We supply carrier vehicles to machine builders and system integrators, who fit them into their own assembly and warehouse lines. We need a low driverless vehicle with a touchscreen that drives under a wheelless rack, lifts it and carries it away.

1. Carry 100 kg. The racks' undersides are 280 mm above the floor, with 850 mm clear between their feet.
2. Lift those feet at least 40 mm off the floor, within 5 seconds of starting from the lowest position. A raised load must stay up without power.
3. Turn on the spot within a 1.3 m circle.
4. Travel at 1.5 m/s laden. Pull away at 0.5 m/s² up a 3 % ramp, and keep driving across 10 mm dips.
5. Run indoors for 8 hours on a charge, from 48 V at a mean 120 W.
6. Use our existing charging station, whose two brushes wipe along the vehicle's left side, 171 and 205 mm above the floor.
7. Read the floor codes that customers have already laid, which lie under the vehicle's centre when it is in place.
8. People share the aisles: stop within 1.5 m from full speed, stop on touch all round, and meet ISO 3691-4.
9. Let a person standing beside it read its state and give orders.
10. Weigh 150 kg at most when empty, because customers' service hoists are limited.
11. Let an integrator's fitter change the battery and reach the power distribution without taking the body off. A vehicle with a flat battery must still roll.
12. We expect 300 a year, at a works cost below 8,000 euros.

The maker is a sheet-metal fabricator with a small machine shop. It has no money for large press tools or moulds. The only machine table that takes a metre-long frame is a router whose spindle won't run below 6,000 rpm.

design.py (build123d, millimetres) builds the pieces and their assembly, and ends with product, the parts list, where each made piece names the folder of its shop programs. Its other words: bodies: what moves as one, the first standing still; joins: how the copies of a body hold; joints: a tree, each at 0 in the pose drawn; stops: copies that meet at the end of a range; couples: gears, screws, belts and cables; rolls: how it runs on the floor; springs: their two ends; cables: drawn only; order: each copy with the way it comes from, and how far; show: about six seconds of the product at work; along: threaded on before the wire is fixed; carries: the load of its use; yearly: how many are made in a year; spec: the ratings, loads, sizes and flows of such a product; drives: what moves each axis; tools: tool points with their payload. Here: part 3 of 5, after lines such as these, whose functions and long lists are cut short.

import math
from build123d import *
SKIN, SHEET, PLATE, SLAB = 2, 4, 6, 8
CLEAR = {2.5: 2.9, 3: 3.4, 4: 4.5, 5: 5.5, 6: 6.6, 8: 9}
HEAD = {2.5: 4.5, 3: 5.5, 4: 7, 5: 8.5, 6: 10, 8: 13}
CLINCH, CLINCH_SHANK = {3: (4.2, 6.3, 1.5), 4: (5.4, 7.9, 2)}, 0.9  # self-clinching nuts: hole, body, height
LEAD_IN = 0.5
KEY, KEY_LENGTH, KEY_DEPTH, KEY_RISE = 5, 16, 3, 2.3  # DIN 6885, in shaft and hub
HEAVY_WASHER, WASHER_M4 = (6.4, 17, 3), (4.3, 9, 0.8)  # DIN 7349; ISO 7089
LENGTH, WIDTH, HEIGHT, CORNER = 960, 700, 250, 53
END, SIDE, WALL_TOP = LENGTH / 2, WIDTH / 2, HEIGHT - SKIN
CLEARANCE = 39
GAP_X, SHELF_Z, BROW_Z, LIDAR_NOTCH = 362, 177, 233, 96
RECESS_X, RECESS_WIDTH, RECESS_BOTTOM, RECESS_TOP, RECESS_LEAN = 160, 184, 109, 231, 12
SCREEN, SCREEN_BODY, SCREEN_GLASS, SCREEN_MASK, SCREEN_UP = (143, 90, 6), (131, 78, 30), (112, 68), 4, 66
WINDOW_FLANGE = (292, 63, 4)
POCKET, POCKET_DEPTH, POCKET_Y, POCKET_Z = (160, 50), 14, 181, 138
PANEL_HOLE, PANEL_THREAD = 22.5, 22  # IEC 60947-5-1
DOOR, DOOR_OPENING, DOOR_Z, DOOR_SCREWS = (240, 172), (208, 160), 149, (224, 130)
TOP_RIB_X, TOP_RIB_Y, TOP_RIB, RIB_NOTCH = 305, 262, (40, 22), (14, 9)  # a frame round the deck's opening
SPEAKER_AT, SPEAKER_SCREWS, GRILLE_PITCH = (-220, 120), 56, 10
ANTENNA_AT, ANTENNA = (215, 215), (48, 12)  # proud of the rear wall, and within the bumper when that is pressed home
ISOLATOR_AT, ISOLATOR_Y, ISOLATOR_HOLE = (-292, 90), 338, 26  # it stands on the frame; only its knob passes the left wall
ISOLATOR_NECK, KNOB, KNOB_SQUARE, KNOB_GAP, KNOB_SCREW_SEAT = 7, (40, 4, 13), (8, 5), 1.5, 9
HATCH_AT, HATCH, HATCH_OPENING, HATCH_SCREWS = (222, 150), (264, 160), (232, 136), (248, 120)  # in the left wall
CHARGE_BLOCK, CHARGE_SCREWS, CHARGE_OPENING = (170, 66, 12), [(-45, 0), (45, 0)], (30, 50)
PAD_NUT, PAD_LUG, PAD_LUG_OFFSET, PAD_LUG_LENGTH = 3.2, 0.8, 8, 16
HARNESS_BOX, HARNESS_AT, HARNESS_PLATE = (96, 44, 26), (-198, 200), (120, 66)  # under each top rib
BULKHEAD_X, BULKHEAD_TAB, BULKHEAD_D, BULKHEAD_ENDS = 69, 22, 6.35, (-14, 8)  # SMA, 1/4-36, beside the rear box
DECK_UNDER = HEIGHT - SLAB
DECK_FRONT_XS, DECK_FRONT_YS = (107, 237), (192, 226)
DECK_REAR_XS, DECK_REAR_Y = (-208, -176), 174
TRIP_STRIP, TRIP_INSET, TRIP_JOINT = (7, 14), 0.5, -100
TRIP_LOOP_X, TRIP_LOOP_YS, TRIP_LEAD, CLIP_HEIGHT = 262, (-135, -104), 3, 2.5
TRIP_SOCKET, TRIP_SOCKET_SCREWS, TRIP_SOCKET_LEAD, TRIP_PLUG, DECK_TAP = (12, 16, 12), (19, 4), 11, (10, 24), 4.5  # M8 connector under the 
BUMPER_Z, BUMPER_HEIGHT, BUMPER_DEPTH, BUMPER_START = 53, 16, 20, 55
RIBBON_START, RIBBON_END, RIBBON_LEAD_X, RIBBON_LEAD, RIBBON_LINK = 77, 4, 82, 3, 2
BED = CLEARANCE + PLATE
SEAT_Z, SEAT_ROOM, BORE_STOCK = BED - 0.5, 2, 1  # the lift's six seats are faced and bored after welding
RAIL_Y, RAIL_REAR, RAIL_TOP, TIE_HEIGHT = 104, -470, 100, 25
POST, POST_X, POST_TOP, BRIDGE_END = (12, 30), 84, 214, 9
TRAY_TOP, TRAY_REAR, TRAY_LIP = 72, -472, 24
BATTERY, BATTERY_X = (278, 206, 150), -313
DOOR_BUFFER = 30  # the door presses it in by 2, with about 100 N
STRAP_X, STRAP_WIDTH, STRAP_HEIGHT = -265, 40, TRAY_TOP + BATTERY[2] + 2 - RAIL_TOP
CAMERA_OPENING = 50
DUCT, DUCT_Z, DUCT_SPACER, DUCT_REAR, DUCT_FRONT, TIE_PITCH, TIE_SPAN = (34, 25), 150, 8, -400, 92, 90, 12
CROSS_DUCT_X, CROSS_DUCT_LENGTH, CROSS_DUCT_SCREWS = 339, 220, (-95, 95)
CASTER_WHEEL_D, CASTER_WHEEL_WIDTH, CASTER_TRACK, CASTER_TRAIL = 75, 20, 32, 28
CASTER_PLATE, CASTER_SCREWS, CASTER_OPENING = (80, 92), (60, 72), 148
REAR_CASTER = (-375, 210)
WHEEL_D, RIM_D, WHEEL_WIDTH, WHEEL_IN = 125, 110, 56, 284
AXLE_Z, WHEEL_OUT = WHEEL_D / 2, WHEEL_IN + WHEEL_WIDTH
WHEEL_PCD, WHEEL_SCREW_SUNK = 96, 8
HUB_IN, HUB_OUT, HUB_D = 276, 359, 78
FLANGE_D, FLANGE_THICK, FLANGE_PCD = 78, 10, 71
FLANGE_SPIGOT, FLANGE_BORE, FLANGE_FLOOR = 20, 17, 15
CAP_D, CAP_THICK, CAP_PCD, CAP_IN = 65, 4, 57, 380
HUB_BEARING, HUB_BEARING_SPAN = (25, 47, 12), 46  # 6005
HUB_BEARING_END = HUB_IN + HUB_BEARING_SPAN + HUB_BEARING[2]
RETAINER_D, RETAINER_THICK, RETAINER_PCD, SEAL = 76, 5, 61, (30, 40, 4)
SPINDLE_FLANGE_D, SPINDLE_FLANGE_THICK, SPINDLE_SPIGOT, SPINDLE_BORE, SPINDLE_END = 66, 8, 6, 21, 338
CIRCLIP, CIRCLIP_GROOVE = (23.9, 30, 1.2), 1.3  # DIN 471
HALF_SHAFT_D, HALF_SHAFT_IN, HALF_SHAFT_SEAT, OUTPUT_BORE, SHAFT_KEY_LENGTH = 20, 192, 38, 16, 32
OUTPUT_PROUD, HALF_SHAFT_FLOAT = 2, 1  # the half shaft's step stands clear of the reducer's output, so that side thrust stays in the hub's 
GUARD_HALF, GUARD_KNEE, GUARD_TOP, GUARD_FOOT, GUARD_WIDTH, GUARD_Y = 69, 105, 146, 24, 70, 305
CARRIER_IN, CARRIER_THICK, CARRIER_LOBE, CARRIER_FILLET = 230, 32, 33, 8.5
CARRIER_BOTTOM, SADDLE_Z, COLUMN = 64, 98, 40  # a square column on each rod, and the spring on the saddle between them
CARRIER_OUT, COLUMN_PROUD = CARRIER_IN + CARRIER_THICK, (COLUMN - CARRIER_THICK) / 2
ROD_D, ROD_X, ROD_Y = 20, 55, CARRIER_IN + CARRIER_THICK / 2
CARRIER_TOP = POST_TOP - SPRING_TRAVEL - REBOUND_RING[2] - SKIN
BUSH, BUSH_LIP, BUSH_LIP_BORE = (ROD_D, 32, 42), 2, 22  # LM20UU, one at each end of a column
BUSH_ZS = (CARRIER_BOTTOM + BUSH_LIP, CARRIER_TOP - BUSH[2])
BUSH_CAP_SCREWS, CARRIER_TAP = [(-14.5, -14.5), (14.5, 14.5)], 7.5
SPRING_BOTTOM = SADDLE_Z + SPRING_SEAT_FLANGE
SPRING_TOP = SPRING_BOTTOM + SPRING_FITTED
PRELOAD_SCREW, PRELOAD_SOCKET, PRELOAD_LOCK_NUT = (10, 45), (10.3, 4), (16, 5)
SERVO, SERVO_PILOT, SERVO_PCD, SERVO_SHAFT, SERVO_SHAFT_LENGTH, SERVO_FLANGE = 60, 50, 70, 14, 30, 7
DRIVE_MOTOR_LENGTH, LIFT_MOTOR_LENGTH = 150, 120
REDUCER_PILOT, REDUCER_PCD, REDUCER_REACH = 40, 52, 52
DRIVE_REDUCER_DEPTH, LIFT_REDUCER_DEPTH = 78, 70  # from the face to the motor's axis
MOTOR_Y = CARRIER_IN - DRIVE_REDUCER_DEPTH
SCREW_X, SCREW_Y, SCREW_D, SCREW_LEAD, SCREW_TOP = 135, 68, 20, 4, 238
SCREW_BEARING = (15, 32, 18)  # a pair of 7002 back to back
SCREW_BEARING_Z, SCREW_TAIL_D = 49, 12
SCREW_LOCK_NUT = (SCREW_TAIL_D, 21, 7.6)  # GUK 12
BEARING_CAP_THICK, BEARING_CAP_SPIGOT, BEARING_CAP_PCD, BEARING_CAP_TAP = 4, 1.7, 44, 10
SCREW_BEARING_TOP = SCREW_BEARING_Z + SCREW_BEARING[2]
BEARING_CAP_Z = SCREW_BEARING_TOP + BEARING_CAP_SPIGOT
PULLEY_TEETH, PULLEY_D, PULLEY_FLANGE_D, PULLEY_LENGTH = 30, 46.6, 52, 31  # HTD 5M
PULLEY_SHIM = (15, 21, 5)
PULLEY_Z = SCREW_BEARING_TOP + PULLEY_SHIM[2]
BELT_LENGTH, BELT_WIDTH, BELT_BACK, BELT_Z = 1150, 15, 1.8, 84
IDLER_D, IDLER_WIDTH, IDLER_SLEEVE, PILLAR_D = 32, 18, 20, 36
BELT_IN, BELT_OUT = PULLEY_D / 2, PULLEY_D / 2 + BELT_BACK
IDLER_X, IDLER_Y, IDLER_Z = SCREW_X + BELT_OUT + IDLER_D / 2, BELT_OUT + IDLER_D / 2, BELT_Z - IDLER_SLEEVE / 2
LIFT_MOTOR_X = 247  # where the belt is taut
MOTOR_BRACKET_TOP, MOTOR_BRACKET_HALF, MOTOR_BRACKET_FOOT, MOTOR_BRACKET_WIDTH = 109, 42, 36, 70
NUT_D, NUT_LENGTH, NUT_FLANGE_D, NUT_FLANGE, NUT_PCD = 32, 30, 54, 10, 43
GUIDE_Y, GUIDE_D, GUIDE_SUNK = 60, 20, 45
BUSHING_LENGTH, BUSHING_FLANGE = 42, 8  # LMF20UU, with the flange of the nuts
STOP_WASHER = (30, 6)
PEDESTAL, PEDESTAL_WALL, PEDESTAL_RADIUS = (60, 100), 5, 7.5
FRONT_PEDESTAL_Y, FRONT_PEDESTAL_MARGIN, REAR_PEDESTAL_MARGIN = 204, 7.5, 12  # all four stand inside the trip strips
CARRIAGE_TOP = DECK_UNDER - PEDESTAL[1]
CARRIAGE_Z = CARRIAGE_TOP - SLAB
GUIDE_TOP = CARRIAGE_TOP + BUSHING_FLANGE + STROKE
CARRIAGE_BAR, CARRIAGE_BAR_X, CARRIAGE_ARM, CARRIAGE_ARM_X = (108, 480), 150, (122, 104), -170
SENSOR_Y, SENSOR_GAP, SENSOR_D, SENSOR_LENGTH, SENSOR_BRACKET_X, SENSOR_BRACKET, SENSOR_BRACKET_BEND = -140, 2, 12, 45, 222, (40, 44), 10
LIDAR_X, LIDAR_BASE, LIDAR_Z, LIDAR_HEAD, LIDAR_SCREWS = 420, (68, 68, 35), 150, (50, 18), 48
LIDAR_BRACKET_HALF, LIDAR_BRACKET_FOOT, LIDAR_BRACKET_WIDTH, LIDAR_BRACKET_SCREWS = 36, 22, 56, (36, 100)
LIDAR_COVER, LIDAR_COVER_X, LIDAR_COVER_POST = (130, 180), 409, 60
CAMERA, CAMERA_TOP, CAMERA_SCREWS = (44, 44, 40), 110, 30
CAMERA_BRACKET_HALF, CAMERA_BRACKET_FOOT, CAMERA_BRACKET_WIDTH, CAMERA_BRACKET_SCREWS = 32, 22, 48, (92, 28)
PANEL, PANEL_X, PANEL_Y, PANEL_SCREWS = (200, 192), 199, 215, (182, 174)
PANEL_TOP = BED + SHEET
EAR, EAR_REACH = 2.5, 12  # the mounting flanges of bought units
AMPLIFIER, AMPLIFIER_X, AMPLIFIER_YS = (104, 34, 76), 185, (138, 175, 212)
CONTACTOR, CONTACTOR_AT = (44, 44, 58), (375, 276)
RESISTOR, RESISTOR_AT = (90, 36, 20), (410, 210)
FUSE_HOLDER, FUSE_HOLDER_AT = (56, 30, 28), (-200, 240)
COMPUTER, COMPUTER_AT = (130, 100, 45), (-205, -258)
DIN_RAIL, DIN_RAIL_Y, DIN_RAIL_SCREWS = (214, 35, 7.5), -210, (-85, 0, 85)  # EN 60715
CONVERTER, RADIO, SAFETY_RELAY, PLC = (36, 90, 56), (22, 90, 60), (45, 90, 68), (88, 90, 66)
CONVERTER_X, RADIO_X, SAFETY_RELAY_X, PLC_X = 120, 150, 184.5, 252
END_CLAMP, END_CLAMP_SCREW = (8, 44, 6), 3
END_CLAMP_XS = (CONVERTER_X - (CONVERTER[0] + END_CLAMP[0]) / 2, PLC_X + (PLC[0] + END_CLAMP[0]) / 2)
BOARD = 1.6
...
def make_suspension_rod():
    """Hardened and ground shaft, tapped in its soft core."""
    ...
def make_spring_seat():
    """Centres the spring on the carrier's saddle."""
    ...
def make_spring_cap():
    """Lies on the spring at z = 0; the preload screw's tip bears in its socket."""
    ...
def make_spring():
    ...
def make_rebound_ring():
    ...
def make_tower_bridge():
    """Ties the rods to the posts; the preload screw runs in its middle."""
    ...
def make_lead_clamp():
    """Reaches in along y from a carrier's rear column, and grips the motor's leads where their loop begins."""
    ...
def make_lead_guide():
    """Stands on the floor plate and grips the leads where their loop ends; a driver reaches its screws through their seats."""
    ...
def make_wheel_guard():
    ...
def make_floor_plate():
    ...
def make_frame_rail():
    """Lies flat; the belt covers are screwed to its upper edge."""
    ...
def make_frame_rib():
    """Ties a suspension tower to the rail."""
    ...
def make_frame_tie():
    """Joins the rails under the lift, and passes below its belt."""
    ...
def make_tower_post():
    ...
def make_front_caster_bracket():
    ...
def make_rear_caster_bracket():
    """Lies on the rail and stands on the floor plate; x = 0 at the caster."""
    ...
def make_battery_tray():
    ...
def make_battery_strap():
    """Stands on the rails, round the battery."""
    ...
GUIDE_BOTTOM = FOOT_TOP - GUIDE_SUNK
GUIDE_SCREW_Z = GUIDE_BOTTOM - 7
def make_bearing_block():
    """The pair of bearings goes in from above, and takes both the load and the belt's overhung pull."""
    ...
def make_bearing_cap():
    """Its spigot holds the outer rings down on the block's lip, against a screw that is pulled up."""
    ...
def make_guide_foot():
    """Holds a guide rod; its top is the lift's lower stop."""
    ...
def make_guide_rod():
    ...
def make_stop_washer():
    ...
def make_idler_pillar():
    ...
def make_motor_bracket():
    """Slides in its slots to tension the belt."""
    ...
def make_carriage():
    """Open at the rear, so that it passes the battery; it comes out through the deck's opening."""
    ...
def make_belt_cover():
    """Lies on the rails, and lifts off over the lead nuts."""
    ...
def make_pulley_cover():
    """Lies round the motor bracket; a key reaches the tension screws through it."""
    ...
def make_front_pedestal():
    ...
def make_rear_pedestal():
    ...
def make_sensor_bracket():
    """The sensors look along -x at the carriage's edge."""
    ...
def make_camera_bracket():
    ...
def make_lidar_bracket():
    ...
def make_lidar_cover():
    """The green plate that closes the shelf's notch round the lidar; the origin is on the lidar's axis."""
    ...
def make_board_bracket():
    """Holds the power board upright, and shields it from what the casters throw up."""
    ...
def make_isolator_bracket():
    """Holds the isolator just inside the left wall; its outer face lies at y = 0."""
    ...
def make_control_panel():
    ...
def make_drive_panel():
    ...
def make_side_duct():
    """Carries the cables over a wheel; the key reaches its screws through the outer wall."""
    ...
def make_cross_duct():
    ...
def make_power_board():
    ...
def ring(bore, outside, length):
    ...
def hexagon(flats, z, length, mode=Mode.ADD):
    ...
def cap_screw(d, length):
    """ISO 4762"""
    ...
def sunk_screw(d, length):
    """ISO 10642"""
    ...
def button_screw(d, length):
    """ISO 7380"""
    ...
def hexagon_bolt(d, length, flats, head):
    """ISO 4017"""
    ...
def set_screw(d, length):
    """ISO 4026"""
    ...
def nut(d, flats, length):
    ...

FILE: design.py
def make_circlip():
    """DIN 471, as it sits in its groove."""
    with BuildPart() as clip:
        add(ring(*CIRCLIP))
        Box(CIRCLIP[1], 3, CIRCLIP[2], align=(Align.MIN, Align.CENTER, Align.MIN), mode=Mode.SUBTRACT)
    return clip.part


def bearing_rings(bore, outside, width):
    split_d = bore + 0.32 * (outside - bore)
    return revolved(ring_section(bore, split_d, width, 0.4)), revolved(ring_section(split_d + 0.6, outside, width, 0.4))


def cable_bush(cable_d, hole, length):
    """Its collar stands on z = 0; squeezed in its hole, it grips the cable."""
    body, collar = hole + 0.5, hole + 3
    return revolved([(cable_d, -length), (body, -length, 0.5), (body, 0), (collar, 0), (collar, 1.5), (cable_d, 1.5)])


def make_cable_clip():
    """Holds a lead that runs along y."""
    with BuildPart() as clip:
        Box(14, 12, 1, align=UP)
        Box(7, 6, 5.5, align=UP)
        holes([facing((0, 0, CLIP_HEIGHT), Y, X)], TRIP_LEAD)
    return clip.part


def make_trip_socket():
    """Screwed on at z = 0; its mouth lies at y = 0."""
    width, length, height = TRIP_SOCKET
    with BuildPart() as socket:
        with Locations((0, length / 2)):
            Box(width, length, height, align=UP)
            Box(TRIP_SOCKET_SCREWS[0] + 6, length, EAR, align=UP)
        holes(on(0, TRIP_SOCKET_HOLES), CLEAR[2.5])
        holes([facing((0, 0, height / 2), -Y, X)], 8, 7)
    return socket.part


def make_trip_plug():
    """Its knurled ring screws into the socket, and bears at z = 0."""
    d, length = TRIP_PLUG
    return revolved([(0, -6), (8, -6, LEAD_IN), (8, 0), (d, 0), (d, length - 8), (d / 2, length), (0, length)])


def make_bulkhead():
    """Its hexagon lies on the plate at z = 0."""
    with BuildPart() as coupler:
        hexagon(9.5, 0, 2)
        with Locations((0, 0, BULKHEAD_ENDS[0])):
            Cylinder(BULKHEAD_D / 2, BULKHEAD_ENDS[1] - BULKHEAD_ENDS[0], align=UP)
    return coupler.part


def clinch_nut(d):
    hole, body, height = CLINCH[d]
    return revolved([(d, -CLINCH_SHANK), (hole, -CLINCH_SHANK), (hole, 0), (body, 0), (body, height), (d, height)])


def make_pad_lug():
    """A ring terminal whose barrel is bent up."""
    with BuildPart() as lug:
        with BuildSketch():
            SlotCenterPoint((0, -PAD_LUG_OFFSET / 2), (0, 0), 8)
        extrude(amount=PAD_LUG)
        with Locations((0, -PAD_LUG_OFFSET)):
            Cylinder(2.8, PAD_LUG_LENGTH, align=UP)
        Hole(4.3 / 2)
    return lug.part


def lock_nut(bore, outside, width):
    """Slotted; its narrow face bears on an inner ring."""
    with BuildPart() as part:
        revolve(turned([(bore, 0), (bore + 7, 0), (outside, 2), (outside, width), (bore, width)]), Axis.Z)
        with PolarLocations(outside / 2, 4):
            Box(4, 2 + bore / 8, width, align=UP, mode=Mode.SUBTRACT)
    return part.part


def make_key(length=KEY_LENGTH):
    """Lies along z, on a keyseat's floor at x = 0."""
    with BuildPart() as key:
        with BuildSketch(Plane(facing((0, 0, 0), X, Z))):
            SlotOverall(length, KEY)
        extrude(amount=KEY)
    return key.part


def spacer(length, stud=0, d=3):
    """Hexagonal; with a stud at its lower end or tapped at both."""
    with BuildPart() as part:
        hexagon(HEAD[d], 0, length)
        holes([Pos(0, 0, length)] if stud else [Pos(), Pos(0, 0, length)], d, 8)
        if stud:
            Cylinder(d / 2, stud, align=DOWN)
    return part.part


# ---------------------------------------------------------------- bought units

def servo_case(length, ports):
    """Flange face at z = 0, brake and encoder at the far end."""
    with BuildPart() as case:
        Box(SERVO, SERVO, length, align=DOWN)
        chamfer(case.edges().filter_by(Axis.Z), 2)
        with Locations(*on(-SERVO_FLANGE, grid(SERVO))):
            Box(22, 22, length, align=DOWN, mode=Mode.SUBTRACT)
        Cylinder(SERVO_PILOT / 2, 3, align=UP)
        Hole((SERVO_SHAFT + 0.2) / 2, 20)
        holes(on(0, SERVO_HOLES), CLEAR[5], SERVO_FLANGE)
        plugs(ports)
    return case.part


def keyed_shaft(start, end, key_z):
    with BuildPart() as shaft:
        revolve(turned([(0, start), (SERVO_SHAFT, start), (SERVO_SHAFT, end, LEAD_IN), (0, end)]), Axis.Z)
        with Locations((SERVO_SHAFT / 2 - KEY_DEPTH, 0, key_z)):
            add(make_key())
    return shaft.part


def make_servo_shaft():
    return keyed_shaft(-19.9, SERVO_SHAFT_LENGTH, SERVO_SHAFT_LENGTH - 10)


def reducer_input_face(depth):
    """Where the motor's flange lies; z points into the reducer."""
    return facing((REDUCER_REACH, 0, -depth), -X, Y)


def reducer_case(depth):
    """Output face at z = 0, motor flange toward +x."""
    face = reducer_input_face(depth)
    with BuildPart() as case:
        with Locations((0, 0, -depth)):
            Box(SERVO, SERVO, SERVO)
        with Locations(face):
            Box(SERVO, SERVO, 12, align=UP)
        chamfer(case.edges().filter_by(Axis.X), 2)
        with Locations(face):
            Cylinder(SERVO_PILOT / 2, REDUCER_REACH, align=UP)
        Cylinder(SERVO / 2 - 0.5, depth, align=DOWN)
        Cylinder((REDUCER_PILOT - FIT) / 2, 3, align=UP)
        Hole(12.6, depth + 12.6)
        holes([face], SERVO_PILOT + FIT, 3.5)
        holes([face], 25.2, REDUCER_REACH)
        holes(on(0, REDUCER_HOLES), 5, 12)
        holes([face * Pos(x, y) for x, y in SERVO_HOLES], 5, 12)
    return case.part


def make_reducer_input():
    """In the motor's coordinates."""
    with BuildPart() as collar:
        with Locations((0, 0, 5)):
            Cylinder(12.5, REDUCER_REACH - 17.6, align=UP)
        Hole(SERVO_SHAFT / 2, SERVO_SHAFT_LENGTH + 1)
        keyway(SERVO_SHAFT, 0, SERVO_SHAFT_LENGTH + 1)
    return collar.part


def make_hollow_output():
    with BuildPart() as output:
        with Locations((0, 0, OUTPUT_PROUD)):
            Cylinder(12.5, DRIVE_REDUCER_DEPTH + 14.5, align=DOWN)
        Hole(OUTPUT_BORE / 2, CARRIER_IN - HALF_SHAFT_IN + 2)
        keyway(OUTPUT_BORE, HALF_SHAFT_IN - CARRIER_IN - 2, 2 * HALF_SHAFT_SEAT)
    return output.part


def make_shaft_output():
    length = MOTOR_BRACKET_TOP - PULLEY_Z - 2
    with BuildPart() as output:
        add(keyed_shaft(0, length, length - 10))
        with Locations((0, 0, 2)):
            Cylinder(12.5, LIFT_REDUCER_DEPTH + 14.5, align=DOWN)
    return output.part


LIFT_KEY_Z = PULLEY_Z + 12
SCREW_TAIL_Z = SCREW_BEARING_Z - 9
PULLEY_HUB_D = 27
SET_SCREW_SEAT = facing((0, -PULLEY_HUB_D / 2, PULLEY_LENGTH - 4.5), -Y, X)


def make_lead_screw():
    """Rolled Tr20 x 4, supplied with its end machined; z counts from the floor. Its thread is left off"""
    seat = SCREW_BEARING[0]
    with BuildPart() as screw:
        revolve(turned([(0, SCREW_TAIL_Z), (SCREW_TAIL_D, SCREW_TAIL_Z, LEAD_IN), (SCREW_TAIL_D, SCREW_BEARING_Z + 1), (seat, SCREW_BEARING_Z + 1, LEAD_IN),
                        (seat, PULLEY_Z + PULLEY_LENGTH), (SCREW_D, PULLEY_Z + PULLEY_LENGTH), (SCREW_D, SCREW_TOP, 2), (0, SCREW_TOP)]), Axis.Z)
        keyseat(seat, LIFT_KEY_Z)
    return screw.part


def make_lead_nut():
    """The carriage lies on its flange at z = 0."""
    with BuildPart() as part:
        Cylinder(NUT_FLANGE_D / 2, NUT_FLANGE, align=DOWN)
        Cylinder(NUT_D / 2, NUT_LENGTH - NUT_FLANGE, align=UP)
        Hole((SCREW_D + 0.2) / 2)
        holes(on(0, circle(NUT_PCD, 4, 45)), 5)
    return part.part


def make_ball_bushing():
    with BuildPart() as bushing:
        Cylinder(NUT_FLANGE_D / 2, BUSHING_FLANGE, align=UP)
        Cylinder(NUT_D / 2, BUSHING_LENGTH - BUSHING_FLANGE, align=DOWN)
        Hole((GUIDE_D + FIT) / 2)
        holes(on(0, circle(NUT_PCD, 4, 45)), CLEAR[5])
    return bushing.part


def pulley(bore, tapped=False):
    middle, face, flange = BELT_Z - PULLEY_Z, BELT_WIDTH + 2, 1.5
    with BuildPart() as wheel:
        with BuildSketch(Plane.XY.offset(middle)):
            Circle(PULLEY_D / 2)
            with PolarLocations(PULLEY_D / 2, PULLEY_TEETH):
                SlotOverall(4.4, 3.1, mode=Mode.SUBTRACT)
        extrude(amount=face / 2, both=True)
        with Locations(*[(0, 0, middle + side * (face + flange) / 2) for side in (-1, 1)]):
            Cylinder(PULLEY_FLANGE_D / 2, flange)
        Cylinder(PULLEY_HUB_D / 2, PULLEY_LENGTH, align=UP)
        Hole(bore / 2)
        keyway(bore, 0, PULLEY_LENGTH)
        if tapped:
            holes([SET_SCREW_SEAT], 4, 10)
    return wheel.part


def make_belt():
    """Its teeth are left off"""
    def side(grow):
        x, y, reach, neck = SCREW_X + grow, SCREW_Y + grow, LIFT_MOTOR_X, grow
        with BuildSketch() as outline:
            RectangleRounded(2 * x, 2 * y, grow)
            SlotCenterPoint((SCREW_X, 0), (reach, 0), 2 * neck)
            fillet([v for v in outline.vertices() if abs(v.X - x) < 1e-6 and abs(abs(v.Y) - neck) < 1e-6], IDLER_X - x)
        return outline.sketch

    with BuildPart() as belt:
        extrude(side(BELT_OUT) - side(BELT_IN), BELT_WIDTH / 2, both=True)
    return belt.part


def make_caster_plate():
    with BuildPart() as plate:
        with BuildSketch():
            RectangleRounded(*CASTER_PLATE, 8)
        extrude(amount=-SHEET)
        Cylinder(31, 12, align=DOWN)
        holes(on(0, grid(CASTER_SCREWS)), CLEAR[6])
    return plate.part


def make_caster_fork():
    """z counts from the floor."""
    top, axle, blade = RAIL_TOP - 12.1, CASTER_WHEEL_D / 2, CASTER_TRACK - CASTER_WHEEL_WIDTH - 0.4
    with BuildPart() as fork:
        with Locations((0, 0, top)):
            Cylinder(29, 8, align=DOWN)
        with BuildSketch(Plane.XZ):
            Polygon((-22, top), (CASTER_TRAIL - 10, axle - 8), (CASTER_TRAIL + 12, axle), (27, top), align=None)
            with Locations((CASTER_TRAIL, axle)):
                Circle(14)
        extrude(amount=blade / 2, both=True)
        holes([facing((CASTER_TRAIL, 0, axle), Y, X)], 12.1)
    return fork.part


def make_caster_wheels():
    """Twin wheels on one axle along y."""
    with BuildPart() as twin:
        with Locations((0, -CASTER_TRACK / 2), (0, CASTER_TRACK / 2)):
            Cylinder(CASTER_WHEEL_D / 2, CASTER_WHEEL_WIDTH, rotation=(90, 0, 0))
        fillet(twin.edges().filter_by(GeomType.CIRCLE), 3)
        Cylinder(6, CASTER_TRACK + CASTER_WHEEL_WIDTH + 4, rotation=(90, 0, 0))
    return twin.part


def make_battery():
    with BuildPart() as battery:
        Box(*BATTERY, align=UP)
        chamfer(battery.edges(), 3)
        with Locations((-BATTERY[0] / 2, 52, BATTERY[2] - 24)):
            Box(20, 40, 26, align=(Align.MAX, Align.CENTER, Align.CENTER))  # socket
        with Locations((-BATTERY[0] / 2, -40, BATTERY[2] - 24)):
            Box(24, 100, 14, align=(Align.MAX, Align.CENTER, Align.CENTER))  # handle
            Box(17, 84, 14, align=(Align.MAX, Align.CENTER, Align.CENTER), mode=Mode.SUBTRACT)
        with Locations((-BATTERY[0] / 2, *BATTERY_DATA)):
            Box(20, 20, 16, align=(Align.MAX, Align.CENTER, Align.CENTER))  # the management board's socket
        plugs(BATTERY_PORTS)
    return battery.part


def make_door_buffer():
    with BuildPart() as buffer:
        Cylinder(DOOR_BUFFER / 2, DOOR_BUFFER, align=DOWN)
        Hole(2.5, 8)
    return buffer.part


def boxed_unit(size, ports, screw=0, fins=0):
    """A box with plugs, and a flange at each end for screws of that size."""
    with BuildPart() as unit:
        Box(*size, align=UP)
        chamfer(unit.edges().group_by(Axis.Z)[-1], 1.5)
        if fins:
            with Locations(*[(0, size[1] / 2 - 6 - 6 * k, size[2]) for k in range(fins)]):
                Box(size[0], 3, 5, align=DOWN, mode=Mode.SUBTRACT)
        if screw:
            Box(size[0] + 2 * EAR_REACH, size[1], EAR, align=UP)
            holes(on(0, ears(size)), CLEAR[screw], EAR)
        plugs(ports)
    return unit.part


def rail_foot(length, width):
    """Adds the hooks that clip onto an EN 60715 rail, whose top lies at z = 0."""
    Box(length, width, 3, align=DOWN)
    Box(length, DIN_RAIL[1] + 0.1, 1.05, align=DOWN, mode=Mode.SUBTRACT)
    Box(length, DIN_RAIL[1] - 1, 3, align=DOWN, mode=Mode.SUBTRACT)


def rail_unit(size, ports):
    with BuildPart() as unit:
        add(boxed_unit(size, ports))
        rail_foot(size[0], size[1] - 20)
    return unit.part


def make_end_clamp():
    """Keeps the units from sliding off the rail: its screw bears on the rail's floor and draws the hooks tight."""
    with BuildPart() as clamp:
        Box(*END_CLAMP, align=UP)
        rail_foot(*END_CLAMP[:2])
        add(Pos(0, 0, END_CLAMP[2] + 1) * cap_screw(END_CLAMP_SCREW, DIN_RAIL[2] + END_CLAMP[2]))
    return clamp.part

def make_din_rail():
    length, width, height = DIN_RAIL
    with BuildPart() as rail:
        Box(length, width - 8, height, align=UP)
        with Locations((0, 0, height)):
            Box(length, width, 1, align=DOWN)
            Box(length, width - 10, height - 1, align=DOWN, mode=Mode.SUBTRACT)
        holes(on(0, [(x, 0) for x in DIN_RAIL_SCREWS]), CLEAR[3])
    return rail.part


def make_camera():
    """Hangs from z = 0; lens and ring light look down through a hood, which just reaches into the floor plate's opening."""
    with BuildPart() as camera:
        Box(*CAMERA, align=DOWN)
        with Locations((0, 0, -CAMERA[2])):
            Cylinder(CAMERA_OPENING / 2 - 2, CAMERA_TOP - CAMERA[2] - BED + 1, align=DOWN)
            Cylinder(CAMERA_OPENING / 2 - 4, CAMERA_TOP, align=DOWN, mode=Mode.SUBTRACT)
            Cylinder(20, 6, align=DOWN)
            Cylinder(9, 12, align=DOWN)
        holes(on(0, grid(CAMERA_SCREWS)), 3, 7)
        Box(PLUG, PLUG, SKIN + 1 + PLUG, align=UP)
        plugs(CAMERA_PORTS)
    return camera.part


def panel_device(head):
    """For a 22 mm hole; head: its corners (diameter, z) in front of the panel."""
    with BuildPart() as device:
        revolve(turned([(0, -PANEL_DEVICE_DEPTH), (20, -PANEL_DEVICE_DEPTH), (20, -12), (PANEL_THREAD, -12), (PANEL_THREAD, 0), *head, (0, head[-1][1])]), Axis.Z)
        plugs(PANEL_DEVICE_PORTS)
    return device.part


def make_flush_device():
    return panel_device([(24, 0), (24, 1), (19, 1), (19, 0.4)])


def make_stop_button():
    return panel_device([(29, 0), (29, 9), (20, 9), (20, 15), (40, 15), (40, 22), (30, 27)])


def make_capped_device():
    return panel_device([(29, 0), (29, 12, 2)])


def make_antenna():
    return panel_device([(ANTENNA[0], 0), (*ANTENNA, 5)])


def make_isolator():
    """Stands behind its bracket; its neck ends inside the wall, so that the shell passes it."""
    with BuildPart() as isolator:
        with Locations((0, 0, -SKIN)):
            Box(40, 40, ISOLATOR_DEPTH, align=DOWN)
            Cylinder(PANEL_THREAD / 2, ISOLATOR_NECK + SKIN, align=UP)
        with Locations((0, 0, ISOLATOR_NECK)):
            Box(KNOB_SQUARE[0] + 0.1, KNOB_SQUARE[0] + 0.1, KNOB_SQUARE[1], align=DOWN, mode=Mode.SUBTRACT)
        holes([Pos(0, 0, ISOLATOR_NECK - KNOB_SQUARE[1])], 3, 8)
        plugs(ISOLATOR_PORTS)
    return isolator.part


def make_isolator_knob():
    """Goes on through the wall; its shank bears on the isolator's neck at z = 0."""
    d, disc, height = KNOB
    shank = SIDE + KNOB_GAP - ISOLATOR_Y - ISOLATOR_NECK
    with BuildPart() as knob:
        Box(KNOB_SQUARE[0], *KNOB_SQUARE, align=DOWN)
        Cylinder(8, shank, align=UP)
        with Locations((0, 0, shank)):
            Cylinder(d / 2, disc, align=UP)
            Box(10, d - 4, height, align=UP)
        Hole(CLEAR[3] / 2)
        holes([Pos(0, 0, shank + height)], HEAD[3] + 0.5, shank + height - KNOB_SCREW_SEAT)
    return knob.part


def make_speaker():
    with BuildPart() as speaker:
        with BuildSketch(Plane.XY.offset(-SKIN)):
            RectangleRounded(SPEAKER_SCREWS + 12, SPEAKER_SCREWS + 12, 6)
        extrude(amount=-8)
        with Locations((0, 0, -SKIN)):
            Cone(16, 30, SPEAKER_DEPTH, align=DOWN)
            Cone(8, 26, 10, align=DOWN, mode=Mode.SUBTRACT)
        holes(on(-SKIN, grid(SPEAKER_SCREWS)), 4, 8)
        plugs(SPEAKER_PORTS)
    return speaker.part


def make_sensor():
    """Its face is at z = 0."""
    with BuildPart() as sensor:
        Cylinder(SENSOR_D / 2, SENSOR_LENGTH, align=DOWN)
        with Locations(SENSOR_PORTS[0][0]):
            Cylinder(4, PLUG_LENGTH, align=DOWN)
    return sensor.part


# ---------------------------------------------------------------- assembly

def each(part, places):
    return [place * part for place in places]


def moved(places, *shift):
    return [place * Pos(*shift) for place in places]


def on_axles(y, points=((0, 0),), inward=False):
    """Places on both axles, at y from the middle."""
    return [axle * place for axle in AXLES for place in (under if inward else on)(y, points)]


def at_each(places, z, points):
    return [place * Pos(x, y, z) for place in places for x, y in points]


FRONT_FACE = facing((END, 0, 0), X, Y)
DOOR_PLACE = REAR_FACE * Pos(0, DOOR_Z)
SIDE_BUMPERS = [facing((end * BUMPER_MIDDLE, side * SIDE, BUMPER_Z), Y * side, X * end) for end, side in QUARTERS]
SIDE_RIBBONS = moved(SIDE_BUMPERS, RIBBON_START + SIDE_RIBBON / 2 - BUMPER_MIDDLE, 0, RIBBON_OUT)
CORNER_RIBBONS, END_RIBBONS = moved(CORNER_BUMPERS, 0, 0, RIBBON_OUT), moved(END_RAILS, 0, 0, RIBBON_OUT)
LAMP_Z = -SKIN - WINDOW_FLANGE[2] - LAMP_SPACER - BOARD
LAMP_BOARDS = moved(WINDOWS, 0, 0, LAMP_Z)
POWER_BOARD_PLACE = facing((POWER_BOARD_X, BOARD_BRACKET_Y + SKIN + BOARD_SPACER, POWER_BOARD_Z), Y, -X)
LIDAR_POSTS = on(RAIL_TOP + PLATE + SKIN, grid(LIDAR_BRACKET_SCREWS, LIDAR_X))
BATTERY_PLACE, LIDAR_PLACE, CAMERA_PLACE = Pos(BATTERY_X, 0, TRAY_TOP), Pos(LIDAR_X, 0, LIDAR_Z), Pos(0, 0, CAMERA_TOP)
AMPLIFIERS = on(PANEL_TOP, [(AMPLIFIER_X, y) for y in AMPLIFIER_YS])
RESISTOR_PLACE = Pos(*RESISTOR_AT, BED)
CONTACTOR_PLACE, FUSE_HOLDER_PLACE, COMPUTER_PLACE = Pos(*CONTACTOR_AT, BED), Pos(*FUSE_HOLDER_AT, BED), Pos(*COMPUTER_AT, BED) * Rot(0, 0, 180)
CONVERTER_PLACE, RADIO_PLACE, SAFETY_RELAY_PLACE, PLC_PLACE = [Pos(x, DIN_RAIL_Y, PANEL_TOP + DIN_RAIL[2]) for x in (CONVERTER_X, RADIO_X, SAFETY_RELAY_X, PLC_X)]
SENSORS = [facing((CARRIAGE_BAR_X + CARRIAGE_BAR[0] / 2 + SENSOR_GAP, SENSOR_Y, z), -X, Y) for z in SENSOR_ZS]
SENSOR_NUTS = [facing((x, SENSOR_Y, z), way, Y) for z in SENSOR_ZS for x, way in ((SENSOR_BRACKET_X, -X), (SENSOR_BRACKET_X + PLATE, X))]
PANEL_NUTS = [place * Pos(0, 0, -SKIN) * FLIP for place in OUTER_SEATS + INNER_SEATS + [ANTENNA_SEAT, CHARGE_SOCKET]] + [ISOLATOR]
MOTORS = DRIVE_MOTORS + [LIFT_MOTOR]
MOTOR_PULLEY = Pos(LIFT_MOTOR_X, 0, PULLEY_Z) * Rot(0, 0, 90)
SET_SCREW_PLACE = MOTOR_PULLEY * SET_SCREW_SEAT * Pos(0, 0, (SERVO_SHAFT - PULLEY_HUB_D) / 2 + 6)
PAD_LUGS = [place * FLIP * Rot(0, 0, 90) for place in at_each([CHARGER], -PAD_NUT, CHARGE_PADS)]
PAD_BACKS = [place * FLIP for place in at_each([CHARGER], CHARGE_BLOCK[2] - SHEET, CHARGE_PADS)]
CARRIERS = on_axles(CARRIER_IN)
BUSH_CAPS = [carrier * top for carrier in CARRIERS for top in COLUMN_TOPS]
LEAD_CLAMPS = [Pos(-ROD_X, side * (ROD_Y - COLUMN / 2), LOOP_Z) * Rot(0, 0, turn) for side, turn in ((-1, 0), (1, 180))]
LEAD_BUSHES = [on(LOOP_Z, [(at, side * MOTOR_Y + y) for side in (-1, 1) for at in (-ROD_X, x)]) for x, y in LEAD_SEATS]  # clamp and guide, right and left
KNOB_PLACE = ISOLATOR * Pos(0, 0, ISOLATOR_NECK)
BULKHEAD = HARNESS_SEATS[1] * Pos(BULKHEAD_X, 0)
TRIP_PLUG_PLACE = TRIP_SOCKET_PLACE * facing((0, 0, TRIP_SOCKET[2] / 2), -Y, X)
TRIP_CLIPS = [Pos(0, TRIP_SOCKET_AT[1] - TRIP_SOCKET_LEAD, DECK_UNDER) * FLIP * Rot(0, 0, 90), Pos(TRIP_LOOP_X, TRIP_LOOP_YS[1], RAIL_TOP + SKIN)]

if __name__ == "__main__":
    hub_inner, hub_outer = bearing_rings(*HUB_BEARING)
    screw_inner, screw_outer = bearing_rings(*SCREW_BEARING)
    bush = revolved(ring_section(BUSH[0] + FIT, BUSH[1], BUSH[2]))
    hub_bearings = [place for axle in AXLES for place in (axle * Pos(0, 0, HUB_IN), axle * Pos(0, 0, HUB_IN + HUB_BEARING_SPAN))]
    assembly = Compound(children=[
        # Frame
        Pos() * make_floor_plate(),  # Floor plate-1
        *each(make_frame_rail(), [facing((0, side * (RAIL_Y + PLATE / 2), BED), -Y, X) for side in (-1, 1)]),  # Frame rail
        *each(make_frame_rib(), [facing((POST_X, side * (RAIL_Y + PLATE), BED), X * side, Y * side) for side in (-1, 1)]),  # Frame rib
        *each(make_frame_tie(), [facing((x, 0, BED), X, Y) for x in (-POST_X, POST_X)]),  # Frame tie
        *each(make_tower_post(), [Pos(x, y, BED) * Rot(0, 0, 180 if y > 0 else 0) for x, y in POSTS]),  # Tower post
        Pos() * make_front_caster_bracket(),  # Front caster bracket-1
        *each(make_rear_caster_bracket(), [Pos(REAR_CASTER[0], 0) * Rot(0, 0, turn) for turn in (180, 0)]),  # Rear caster bracket
        Pos() * make_battery_tray(),  # Battery tray-1
        Pos(STRAP_X, 0, RAIL_TOP) * make_battery_strap(),  # Battery strap-1
        # Casters
        *each(make_caster_plate(), on(RAIL_TOP, CASTERS)),  # Caster plate
        *each(make_caster_fork(), on(0, CASTERS)),  # Caster fork
        *each(make_caster_wheels(), moved(on(CASTER_WHEEL_D / 2, CASTERS), CASTER_TRAIL, 0)),  # Caster wheel
        *each(cap_screw(6, 10), under(RAIL_TOP - SHEET, [point for x, y in CASTERS for point in grid(CASTER_SCREWS, x, y)])),  # Caster screw
        # Drives
        *each(make_carrier(), CARRIERS),  # Carrier
        *each(bush, on(BUSH_ZS[0], RODS)),  # Lower bush
        *each(make_bush_spacer(), on(BUSH_ZS[0] + BUSH[2], RODS)),  # Bush spacer
        *each(bush, on(BUSH_ZS[1], RODS)),  # Upper bush
        *each(make_bush_cap(), BUSH_CAPS),  # Bush cap
        *each(button_screw(3, 8), at_each(BUSH_CAPS, SKIN, BUSH_CAP_SCREWS)),  # Bush cap screw
        *each(reducer_case(DRIVE_REDUCER_DEPTH), DRIVE_REDUCERS),  # Drive reducer
        *each(make_reducer_input(), DRIVE_MOTORS),  # Drive reducer input
        *each(make_hollow_output(), on_axles(CARRIER_IN)),  # Drive reducer output
        *each(servo_case(DRIVE_MOTOR_LENGTH, DRIVE_MOTOR_PORTS), DRIVE_MOTORS),  # Drive motor
        *each(make_servo_shaft(), DRIVE_MOTORS),  # Drive motor shaft
        *each(cap_screw(5, 16), [place * FLIP for place in at_each(MOTORS, -SERVO_FLANGE, SERVO_HOLES)]),  # Motor screw
        *each(make_spindle(), on_axles(CARRIER_OUT)),  # Spindle
        *each(cap_screw(5, 45), on_axles(CARRIER_OUT + SPINDLE_FLANGE_THICK - SPINDLE_SCREW_SUNK, REDUCER_HOLES)),  # Spindle screw
        *each(make_hub(), on_axles(HUB_IN)),  # Hub
        *each(hub_inner, hub_bearings),  # Hub bearing inner
        *each(hub_outer, hub_bearings),  # Hub bearing outer
        *each(make_inner_spacer(), on_axles(HUB_IN + HUB_BEARING[2])),  # Inner spacer
        *each(make_outer_spacer(), on_axles(HUB_IN + HUB_BEARING[2])),  # Outer spacer
        *each(make_retainer(), on_axles(HUB_IN - RETAINER_THICK)),  # Retainer
        *each(revolved(ring_section(*SEAL)), on_axles(HUB_IN - RETAINER_THICK)),  # Lip seal
        *each(sunk_screw(4, 12), on_axles(HUB_IN - RETAINER_THICK, RETAINER_HOLES, inward=True)),  # Retainer screw
        *each(make_circlip(), on_axles(HUB_BEARING_END)),  # Hub circlip
        *each(make_rim(), on_axles(WHEEL_IN)),  # Rim
        *each(make_tread(), on_axles(WHEEL_IN)),  # Tread
        *each(cap_screw(5, 55), on_axles(WHEEL_OUT - WHEEL_SCREW_SUNK, WHEEL_HOLES)),  # Wheel screw
        *each(make_half_shaft(), on_axles(HALF_SHAFT_IN)),  # Half shaft
        *each(make_key(SHAFT_KEY_LENGTH), [axle * Pos(d / 2 - KEY_DEPTH, 0, HALF_SHAFT_IN + z) for axle in AXLES for d, z in HALF_SHAFT_KEYS]),  # Shaft key
        *each(make_drive_flange(), on_axles(HUB_OUT)),  # Drive flange
        *each(ring(*END_WASHER), on_axles(HUB_OUT + FLANGE_FLOOR)),  # End washer
        *each(button_screw(5, 12), on_axles(HUB_OUT + FLANGE_FLOOR + END_WASHER[2])),  # End screw
        *each(cap_screw(2.5, 12), on_axles(HUB_OUT + FLANGE_THICK - FLANGE_SCREW_SUNK, FLANGE_HOLES)),  # Flange screw
        *each(make_hub_cap(), on_axles(CAP_IN)),  # Hub cap
        *each(cap_screw(2.5, 6), on_axles(CAP_IN + CAP_THICK - CAP_SCREW_SUNK, CAP_HOLES)),  # Cap screw
        # Suspension
        *each(make_suspension_rod(), on(BED, RODS)),  # Suspension rod
        *each(ring(*HEAVY_WASHER), under(CLEARANCE, RODS)),  # Rod washer
        *each(button_screw(6, 16), under(CLEARANCE - HEAVY_WASHER[2], RODS)),  # Rod screw
        *each(make_rebound_ring(), on(BED, RODS) + on(CARRIER_TOP + SKIN, RODS)),  # Rebound ring
        *each(make_spring_seat(), on(SADDLE_Z, SPRING_AXES)),  # Spring seat
        *each(make_spring(), on(SPRING_BOTTOM, SPRING_AXES)),  # Spring
        *each(make_spring_cap(), on(SPRING_TOP, SPRING_AXES)),  # Spring cap
        *each(set_screw(*PRELOAD_SCREW), on(SPRING_TOP + PRELOAD_TIP + PRELOAD_SCREW[1], SPRING_AXES)),  # Preload screw
        *each(nut(PRELOAD_SCREW[0], *PRELOAD_LOCK_NUT), under(POST_TOP, SPRING_AXES)),  # Preload lock nut
        *each(make_tower_bridge(), on(POST_TOP, SPRING_AXES)),  # Tower bridge
        *each(button_screw(6, 20), on(POST_TOP + SLAB, RODS + POSTS)),  # Bridge screw
        *each(make_lead_clamp(), LEAD_CLAMPS),  # Lead clamp
        *each(cap_screw(3, 8), [clamp * facing((x, SKIN, LEAD_CLAMP_SCREW_Z - LOOP_Z), Y, X) for clamp in LEAD_CLAMPS for x in LEAD_CLAMP_SCREWS]),  # Lead clamp screw
        *each(make_lead_guide(), on(BED, [(0, -MOTOR_Y), (0, MOTOR_Y)])),  # Lead guide
        *each(cap_screw(4, 8), on(BED + SKIN, LEAD_GUIDE_HOLES)),  # Lead guide screw
        *each(cable_bush(WHEEL_LEADS[0], LEAD_HOLE, 6), LEAD_BUSHES[0]),  # Motor lead bush
        *each(cable_bush(WHEEL_LEADS[1], LEAD_HOLE, 6), LEAD_BUSHES[1]),  # Encoder lead bush
        *each(make_wheel_guard(), on(BED, [(0, -GUARD_Y), (0, GUARD_Y)])),  # Wheel guard
        *each(cap_screw(4, 8), on(BED + SKIN, GUARD_HOLES)),  # Guard screw
        # Lift
        *each(make_bearing_block(), on(SEAT_Z, LIFT_SCREWS)),  # Bearing block
        *each(screw_inner, on(SCREW_BEARING_Z, LIFT_SCREWS)),  # Screw bearing inner
        *each(screw_outer, on(SCREW_BEARING_Z, LIFT_SCREWS)),  # Screw bearing outer
        *each(make_bearing_cap(), on(BEARING_CAP_Z, LIFT_SCREWS)),  # Bearing cap
        *each(sunk_screw(4, 12), at_each(on(BEARING_CAP_Z, LIFT_SCREWS), BEARING_CAP_THICK, BEARING_CAP_HOLES)),  # Bearing cap screw
        *each(ring(*PULLEY_SHIM), on(SCREW_BEARING_TOP, LIFT_SCREWS)),  # Pulley shim
        *each(make_lead_screw(), on(0, LIFT_SCREWS)),  # Lead screw
        *each(make_lead_nut(), on(CARRIAGE_Z, LIFT_SCREWS)),  # Lead nut
        *each(make_key(), moved(on(LIFT_KEY_Z, LIFT_SCREWS), SCREW_BEARING[0] / 2 - KEY_DEPTH, 0)),  # Pulley key
        *each(pulley(SCREW_BEARING[0]), on(PULLEY_Z, LIFT_SCREWS)),  # Screw pulley
        *each(lock_nut(*SCREW_LOCK_NUT), under(SCREW_BEARING_Z, LIFT_SCREWS)),  # Screw lock nut
        *each(sunk_screw(4, 16), under(CLEARANCE, BLOCK_HOLES)),  # Block screw
        *each(make_guide_foot(), on(SEAT_Z, GUIDES)),  # Guide foot
        *each(make_guide_rod(), on(GUIDE_BOTTOM, GUIDES)),  # Guide rod
        *each(cap_screw(8, 20), under(GUIDE_SCREW_Z, GUIDES)),  # Guide screw
        *each(sunk_screw(5, 16), under(CLEARANCE, FOOT_HOLES)),  # Foot screw
        *each(make_stop_washer(), on(GUIDE_TOP, GUIDES)),  # Stop washer
        *each(sunk_screw(6, 16), on(GUIDE_TOP + STOP_WASHER[1], GUIDES)),  # Stop screw
        *each(make_idler_pillar(), on(BED, IDLERS)),  # Idler pillar
        *each(ring(6.1, 14, IDLER_SLEEVE), on(IDLER_Z, IDLERS)),  # Idler sleeve
        *each(ring(14.1, IDLER_D, IDLER_WIDTH), on(BELT_Z - IDLER_WIDTH / 2, IDLERS)),  # Idler roller
        *each(cap_screw(6, 55), on(IDLER_Z + IDLER_SLEEVE, IDLERS)),  # Idler screw
        Pos(LIFT_MOTOR_X, 0, BED) * make_motor_bracket(),  # Motor bracket-1
        *each(cap_screw(6, 10), on(BED + SHEET, MOTOR_BRACKET_HOLES)),  # Tension screw
        LIFT_REDUCER * reducer_case(LIFT_REDUCER_DEPTH),  # Lift reducer-1
        LIFT_MOTOR * make_reducer_input(),  # Lift reducer input-1
        LIFT_REDUCER * make_shaft_output(),  # Lift reducer output-1
        *each(cap_screw(5, 12), at_each([LIFT_REDUCER], SHEET, REDUCER_HOLES)),  # Reducer screw
        LIFT_MOTOR * servo_case(LIFT_MOTOR_LENGTH, LIFT_MOTOR_PORTS),  # Lift motor-1
        LIFT_MOTOR * make_servo_shaft(),  # Lift motor shaft-1
        MOTOR_PULLEY * pulley(SERVO_SHAFT, tapped=True),  # Motor pulley-1
        SET_SCREW_PLACE * set_screw(4, 6),  # Pulley set screw-1
        Pos(0, 0, BELT_Z) * make_belt(),  # Belt-1
        Pos(0, 0, RAIL_TOP) * make_belt_cover(),  # Belt cover-1
        Pos(0, 0, RAIL_TOP) * make_pulley_cover(),  # Pulley cover-1
        *each(cap_screw(3, 8), on(RAIL_TOP + SKIN, COVER_HOLES)),  # Cover screw
        Pos(0, 0, CARRIAGE_Z) * make_carriage(),  # Carriage-1
        *each(make_front_pedestal(), [Pos(sum(DECK_FRONT_XS) / 2, side * FRONT_PEDESTAL_Y, DECK_UNDER - PEDESTAL[1] / 2) * Rot(0, 0, turn) for side, turn in ((-1, 180), (1, 0))]),  # Front pedestal
        *each(make_rear_pedestal(), on(DECK_UNDER - PEDESTAL[1] / 2, [(sum(DECK_REAR_XS) / 2, side * DECK_REAR_Y) for side in (-1, 1)])),  # Rear pedestal
        *each(make_ball_bushing(), on(CARRIAGE_TOP, GUIDES)),  # Ball bushing
        *each(cap_screw(5, 16), on(CARRIAGE_TOP + BUSHING_FLANGE, BUSHING_HOLES)),  # Bushing screw
        *each(cap_screw(5, 16), on(CARRIAGE_TOP, NUT_HOLES)),  # Nut screw
        Pos(0, 0, HEIGHT) * make_deck(),  # Deck-1
        Pos(0, 0, HEIGHT) * make_deck_mat(),  # Deck mat-1
        *each(sunk_screw(5, 16), on(HEIGHT, DECK_FRONT_SCREWS + DECK_REAR_SCREWS)),  # Deck screw
        Pos(0, 0, DECK_UNDER) * trip_strip(-END, TRIP_JOINT),  # Rear trip strip-1
        Pos(0, 0, DECK_UNDER) * trip_strip(TRIP_JOINT, END),  # Front trip strip-1

        *each(make_cable_clip(), TRIP_CLIPS),  # Cable clip
        TRIP_SOCKET_PLACE * make_trip_socket(),  # Trip socket-1
        *each(cap_screw(2.5, 6), at_each([TRIP_SOCKET_PLACE], EAR, TRIP_SOCKET_HOLES)),  # Trip socket screw
        TRIP_PLUG_PLACE * make_trip_plug(),  # Trip plug-1
        # Electrics on the frame
        *each(make_side_duct(), on(DUCT_Z, [(0, -DUCT_Y), (0, DUCT_Y)])),  # Side duct
        *each(ring(5.3, 12, DUCT_SPACER), DUCT_SEATS),  # Duct spacer
        *each(cap_screw(5, 20), moved(DUCT_SEATS, 0, 0, DUCT_SPACER + SKIN)),  # Duct screw
        Pos(CROSS_DUCT_X, 0, RAIL_TOP + PLATE) * Rot(0, 0, 90) * make_cross_duct(),  # Cross duct-1
        *each(button_screw(4, 8), on(RAIL_TOP + PLATE + SKIN, CROSS_DUCT_HOLES)),  # Cross duct screw
        Pos(0, 0, BED) * make_control_panel(),  # Control panel-1
        Pos(0, 0, BED) * make_drive_panel(),  # Drive panel-1
        *each(cap_screw(4, 10), on(PANEL_TOP, PANEL_HOLES)),  # Panel screw
        Pos(PANEL_X, DIN_RAIL_Y, PANEL_TOP) * make_din_rail(),  # Mounting rail-1
        *each(cap_screw(3, 4), on(PANEL_TOP + 1, DIN_RAIL_HOLES)),  # Mounting rail screw
        CONVERTER_PLACE * rail_unit(CONVERTER, CONVERTER_PORTS),  # Converter-1
        RADIO_PLACE * rail_unit(RADIO, RADIO_PORTS),  # Radio-1
        SAFETY_RELAY_PLACE * rail_unit(SAFETY_RELAY, SAFETY_RELAY_PORTS),  # Safety relay-1
        PLC_PLACE * rail_unit(PLC, PLC_PORTS),  # PLC-1
        *each(make_end_clamp(), on(PANEL_TOP + DIN_RAIL[2], [(x, DIN_RAIL_Y) for x in END_CLAMP_XS])),  # End clamp
        Pos(SENSOR_BRACKET_X, SENSOR_Y, PANEL_TOP) * make_sensor_bracket(),  # Sensor bracket-1
        *each(cap_screw(4, 10), on(PANEL_TOP + PLATE, SENSOR_BRACKET_HOLES)),  # Sensor bracket screw
        *each(make_sensor(), SENSORS),  # Lift sensor
        *each(nut(SENSOR_D, 17, 4), SENSOR_NUTS),  # Sensor nut
        *each(boxed_unit(AMPLIFIER, AMPLIFIER_PORTS, screw=3, fins=4), AMPLIFIERS),  # Servo drive
        *each(cap_screw(3, 6), on(PANEL_TOP + EAR, AMPLIFIER_HOLES)),  # Servo drive screw
        CONTACTOR_PLACE * boxed_unit(CONTACTOR, CONTACTOR_PORTS, screw=4),  # Contactor-1
        *each(cap_screw(4, 8), on(BED + EAR, ears(CONTACTOR, *CONTACTOR_AT))),  # Contactor screw
        COMPUTER_PLACE * boxed_unit(COMPUTER, COMPUTER_PORTS, screw=4, fins=9),  # Computer-1
        FUSE_HOLDER_PLACE * boxed_unit(FUSE_HOLDER, FUSE_HOLDER_PORTS, screw=4),  # Main fuse-1
        RESISTOR_PLACE * boxed_unit(RESISTOR, RESISTOR_PORTS, screw=4, fins=3),  # Brake resistor-1
        *each(cap_screw(4, 8), on(BED + EAR, FLOOR_UNIT_HOLES)),  # Unit screw
        Pos(ISOLATOR_AT[0], ISOLATOR_Y, BED) * make_isolator_bracket(),  # Isolator bracket-1
        *each(cap_screw(4, 8), on(BED + SKIN, ISOLATOR_BRACKET_HOLES)),  # Isolator bracket screw
        ISOLATOR * make_isolator(),  # Isolator-1
        KNOB_PLACE * make_isolator_knob(),  # Isolator knob-1
        KNOB_PLACE * Pos(0, 0, KNOB_SCREW_SEAT) * cap_screw(3, 20),  # Knob screw-1
        Pos(POWER_BOARD_X, 0) * make_board_bracket(),  # Board bracket-1
        *each(ring(*WASHER_M4), on(PANEL_TOP + SKIN, BOARD_BRACKET_HOLES)),  # Board bracket washer
        *each(cap_screw(4, 6), on(PANEL_TOP + SKIN + WASHER_M4[2], BOARD_BRACKET_HOLES)),  # Board bracket screw
        *each(spacer(BOARD_SPACER, stud=6), at_each([POWER_BOARD_PLACE], -BOARD_SPACER, POWER_BOARD_SCREWS)),  # Board spacer
        POWER_BOARD_PLACE * make_power_board(),  # Power board-1
        *each(cap_screw(3, 6), at_each([POWER_BOARD_PLACE], BOARD, POWER_BOARD_SCREWS)),  # Board screw
        Pos(0, 0, BED) * make_camera_bracket(),  # Camera bracket-1
        CAMERA_PLACE * make_camera(),  # Camera-1
        *each(cap_screw(3, 8), on(CAMERA_TOP + SKIN, grid(CAMERA_SCREWS))),  # Camera screw
        *each(cap_screw(4, 8), on(BED + SKIN, grid(CAMERA_BRACKET_SCREWS))),  # Camera bracket screw
        Pos(LIDAR_X, 0, RAIL_TOP + PLATE) * make_lidar_bracket(),  # Lidar bracket-1
        LIDAR_PLACE * make_lidar(),  # Lidar-1
        LIDAR_PLACE * Pos(0, 0, LIDAR_BASE[2]) * make_lidar_head(),  # Lidar head-1
        *each(cap_screw(3, 8), under(LIDAR_Z - SKIN, grid(LIDAR_SCREWS, LIDAR_X))),  # Lidar screw
        *each(spacer(LIDAR_COVER_POST, stud=8, d=4), LIDAR_POSTS),  # Lidar cover post
        Pos(LIDAR_X, 0, RAIL_TOP + PLATE + SKIN + LIDAR_COVER_POST) * make_lidar_cover(),  # Lidar cover-1
        *each(button_screw(4, 8), moved(LIDAR_POSTS, 0, 0, LIDAR_COVER_POST + SKIN)),  # Lidar cover screw
        BATTERY_PLACE * make_battery(),  # Battery-1
        # Shell
        Pos() * make_right_wall(),  # Right wall-1
        Pos() * make_left_wall(),  # Left wall-1
        FRONT_FACE * make_front_wall(),  # Front wall-1
        REAR_FACE * make_rear_wall(),  # Rear wall-1
        FRONT_FACE * Pos(0, BROW_Z) * make_brow(),  # Brow-1
        Pos(0, 0, WALL_TOP) * make_top(),  # Top-1
        *each(make_top_rib(), [Rot(0, 0, turn) * Pos(-TOP_RIB_X - TOP_RIB[0] / 2, 0, WALL_TOP) for turn in (0, 180)]),  # Top rib
        *each(make_side_rib(), [Rot(0, 0, turn) * Pos(-TOP_RIB_Y - TOP_RIB[0] / 2, 0, WALL_TOP) for turn in (90, -90)]),  # Side rib
        *each(make_harness_plate(), HARNESS_SEATS),  # Harness plate
        Pos() * make_gap_roof(),  # Gap roof-1
        *each(make_shelf(), [Pos(0, 0, SHELF_Z - SKIN / 2) * turn for turn in (FLIP, Pos())]),  # Shelf
        Pos() * make_screen_panel(),  # Screen panel-1
        *each(make_screen_cheek(), [facing((RECESS_X + end * (RECESS_WIDTH + SKIN) / 2, SKIN - SIDE, 0), X, Y) for end in (-1, 1)]),  # Screen cheek
        *each(make_pocket_rim(), POCKETS),  # Pocket rim
        *each(make_pocket_back(), moved(POCKETS, 0, 0, -POCKET_DEPTH)),  # Pocket back
        *each(make_shell_lug(), [Pos(x, y, BED) * Rot(0, 0, 0 if y > 0 else 180) for x, y in LUGS]),  # Shell lug
        *each(hexagon_bolt(6, 12, 10, 4), under(CLEARANCE, LUGS)),  # Shell screw
        DOOR_PLACE * make_battery_door(),  # Battery door-1
        DOOR_PLACE * make_door_buffer(),  # Door buffer-1
        DOOR_PLACE * Pos(0, 0, SKIN) * button_screw(5, 8),  # Buffer screw-1
        *each(button_screw(4, 8), at_each([DOOR_PLACE], SKIN, grid(DOOR_SCREWS))),  # Door screw
        *each(clinch_nut(4), [place * FLIP for place in at_each([DOOR_PLACE], -SKIN, grid(DOOR_SCREWS))]),  # Door nut
        HATCH_PLACE * make_service_hatch(),  # Service hatch-1
        *each(button_screw(4, 8), at_each([HATCH_PLACE], SKIN, grid(HATCH_SCREWS))),  # Hatch screw
        *each(clinch_nut(4), [place * FLIP for place in at_each([HATCH_PLACE], -SKIN, grid(HATCH_SCREWS))]),  # Hatch nut
        # On the shell
        *each(boxed_unit(HARNESS_BOX, HARNESS_PORTS + TRUNK_PORTS, screw=4), HARNESS_SEATS),  # Harness box
        *each(cap_screw(4, 6), at_each(HARNESS_SEATS, EAR, ears(HARNESS_BOX))),  # Harness box screw
        SCREEN_SEAT * make_screen(),  # Screen-1
        SCREEN_SEAT * Pos(0, 0, SCREEN[2] - 2) * make_screen_mask(),  # Screen mask-1
        SCREEN_SEAT * make_screen_gasket(),  # Screen gasket-1
        SCREEN_SEAT * Pos(0, 0, SCREEN[2] - 2) * make_screen_glass(),  # Screen glass-1
        *each(make_screen_clamp(), [SCREEN_SEAT * clamp for clamp in SCREEN_CLAMPS]),  # Screen clamp
        *each(cap_screw(3, 8), [SCREEN_SEAT * clamp * Pos(-CLAMP_SCREW, 0, -3) * FLIP for clamp in SCREEN_CLAMPS]),  # Screen screw
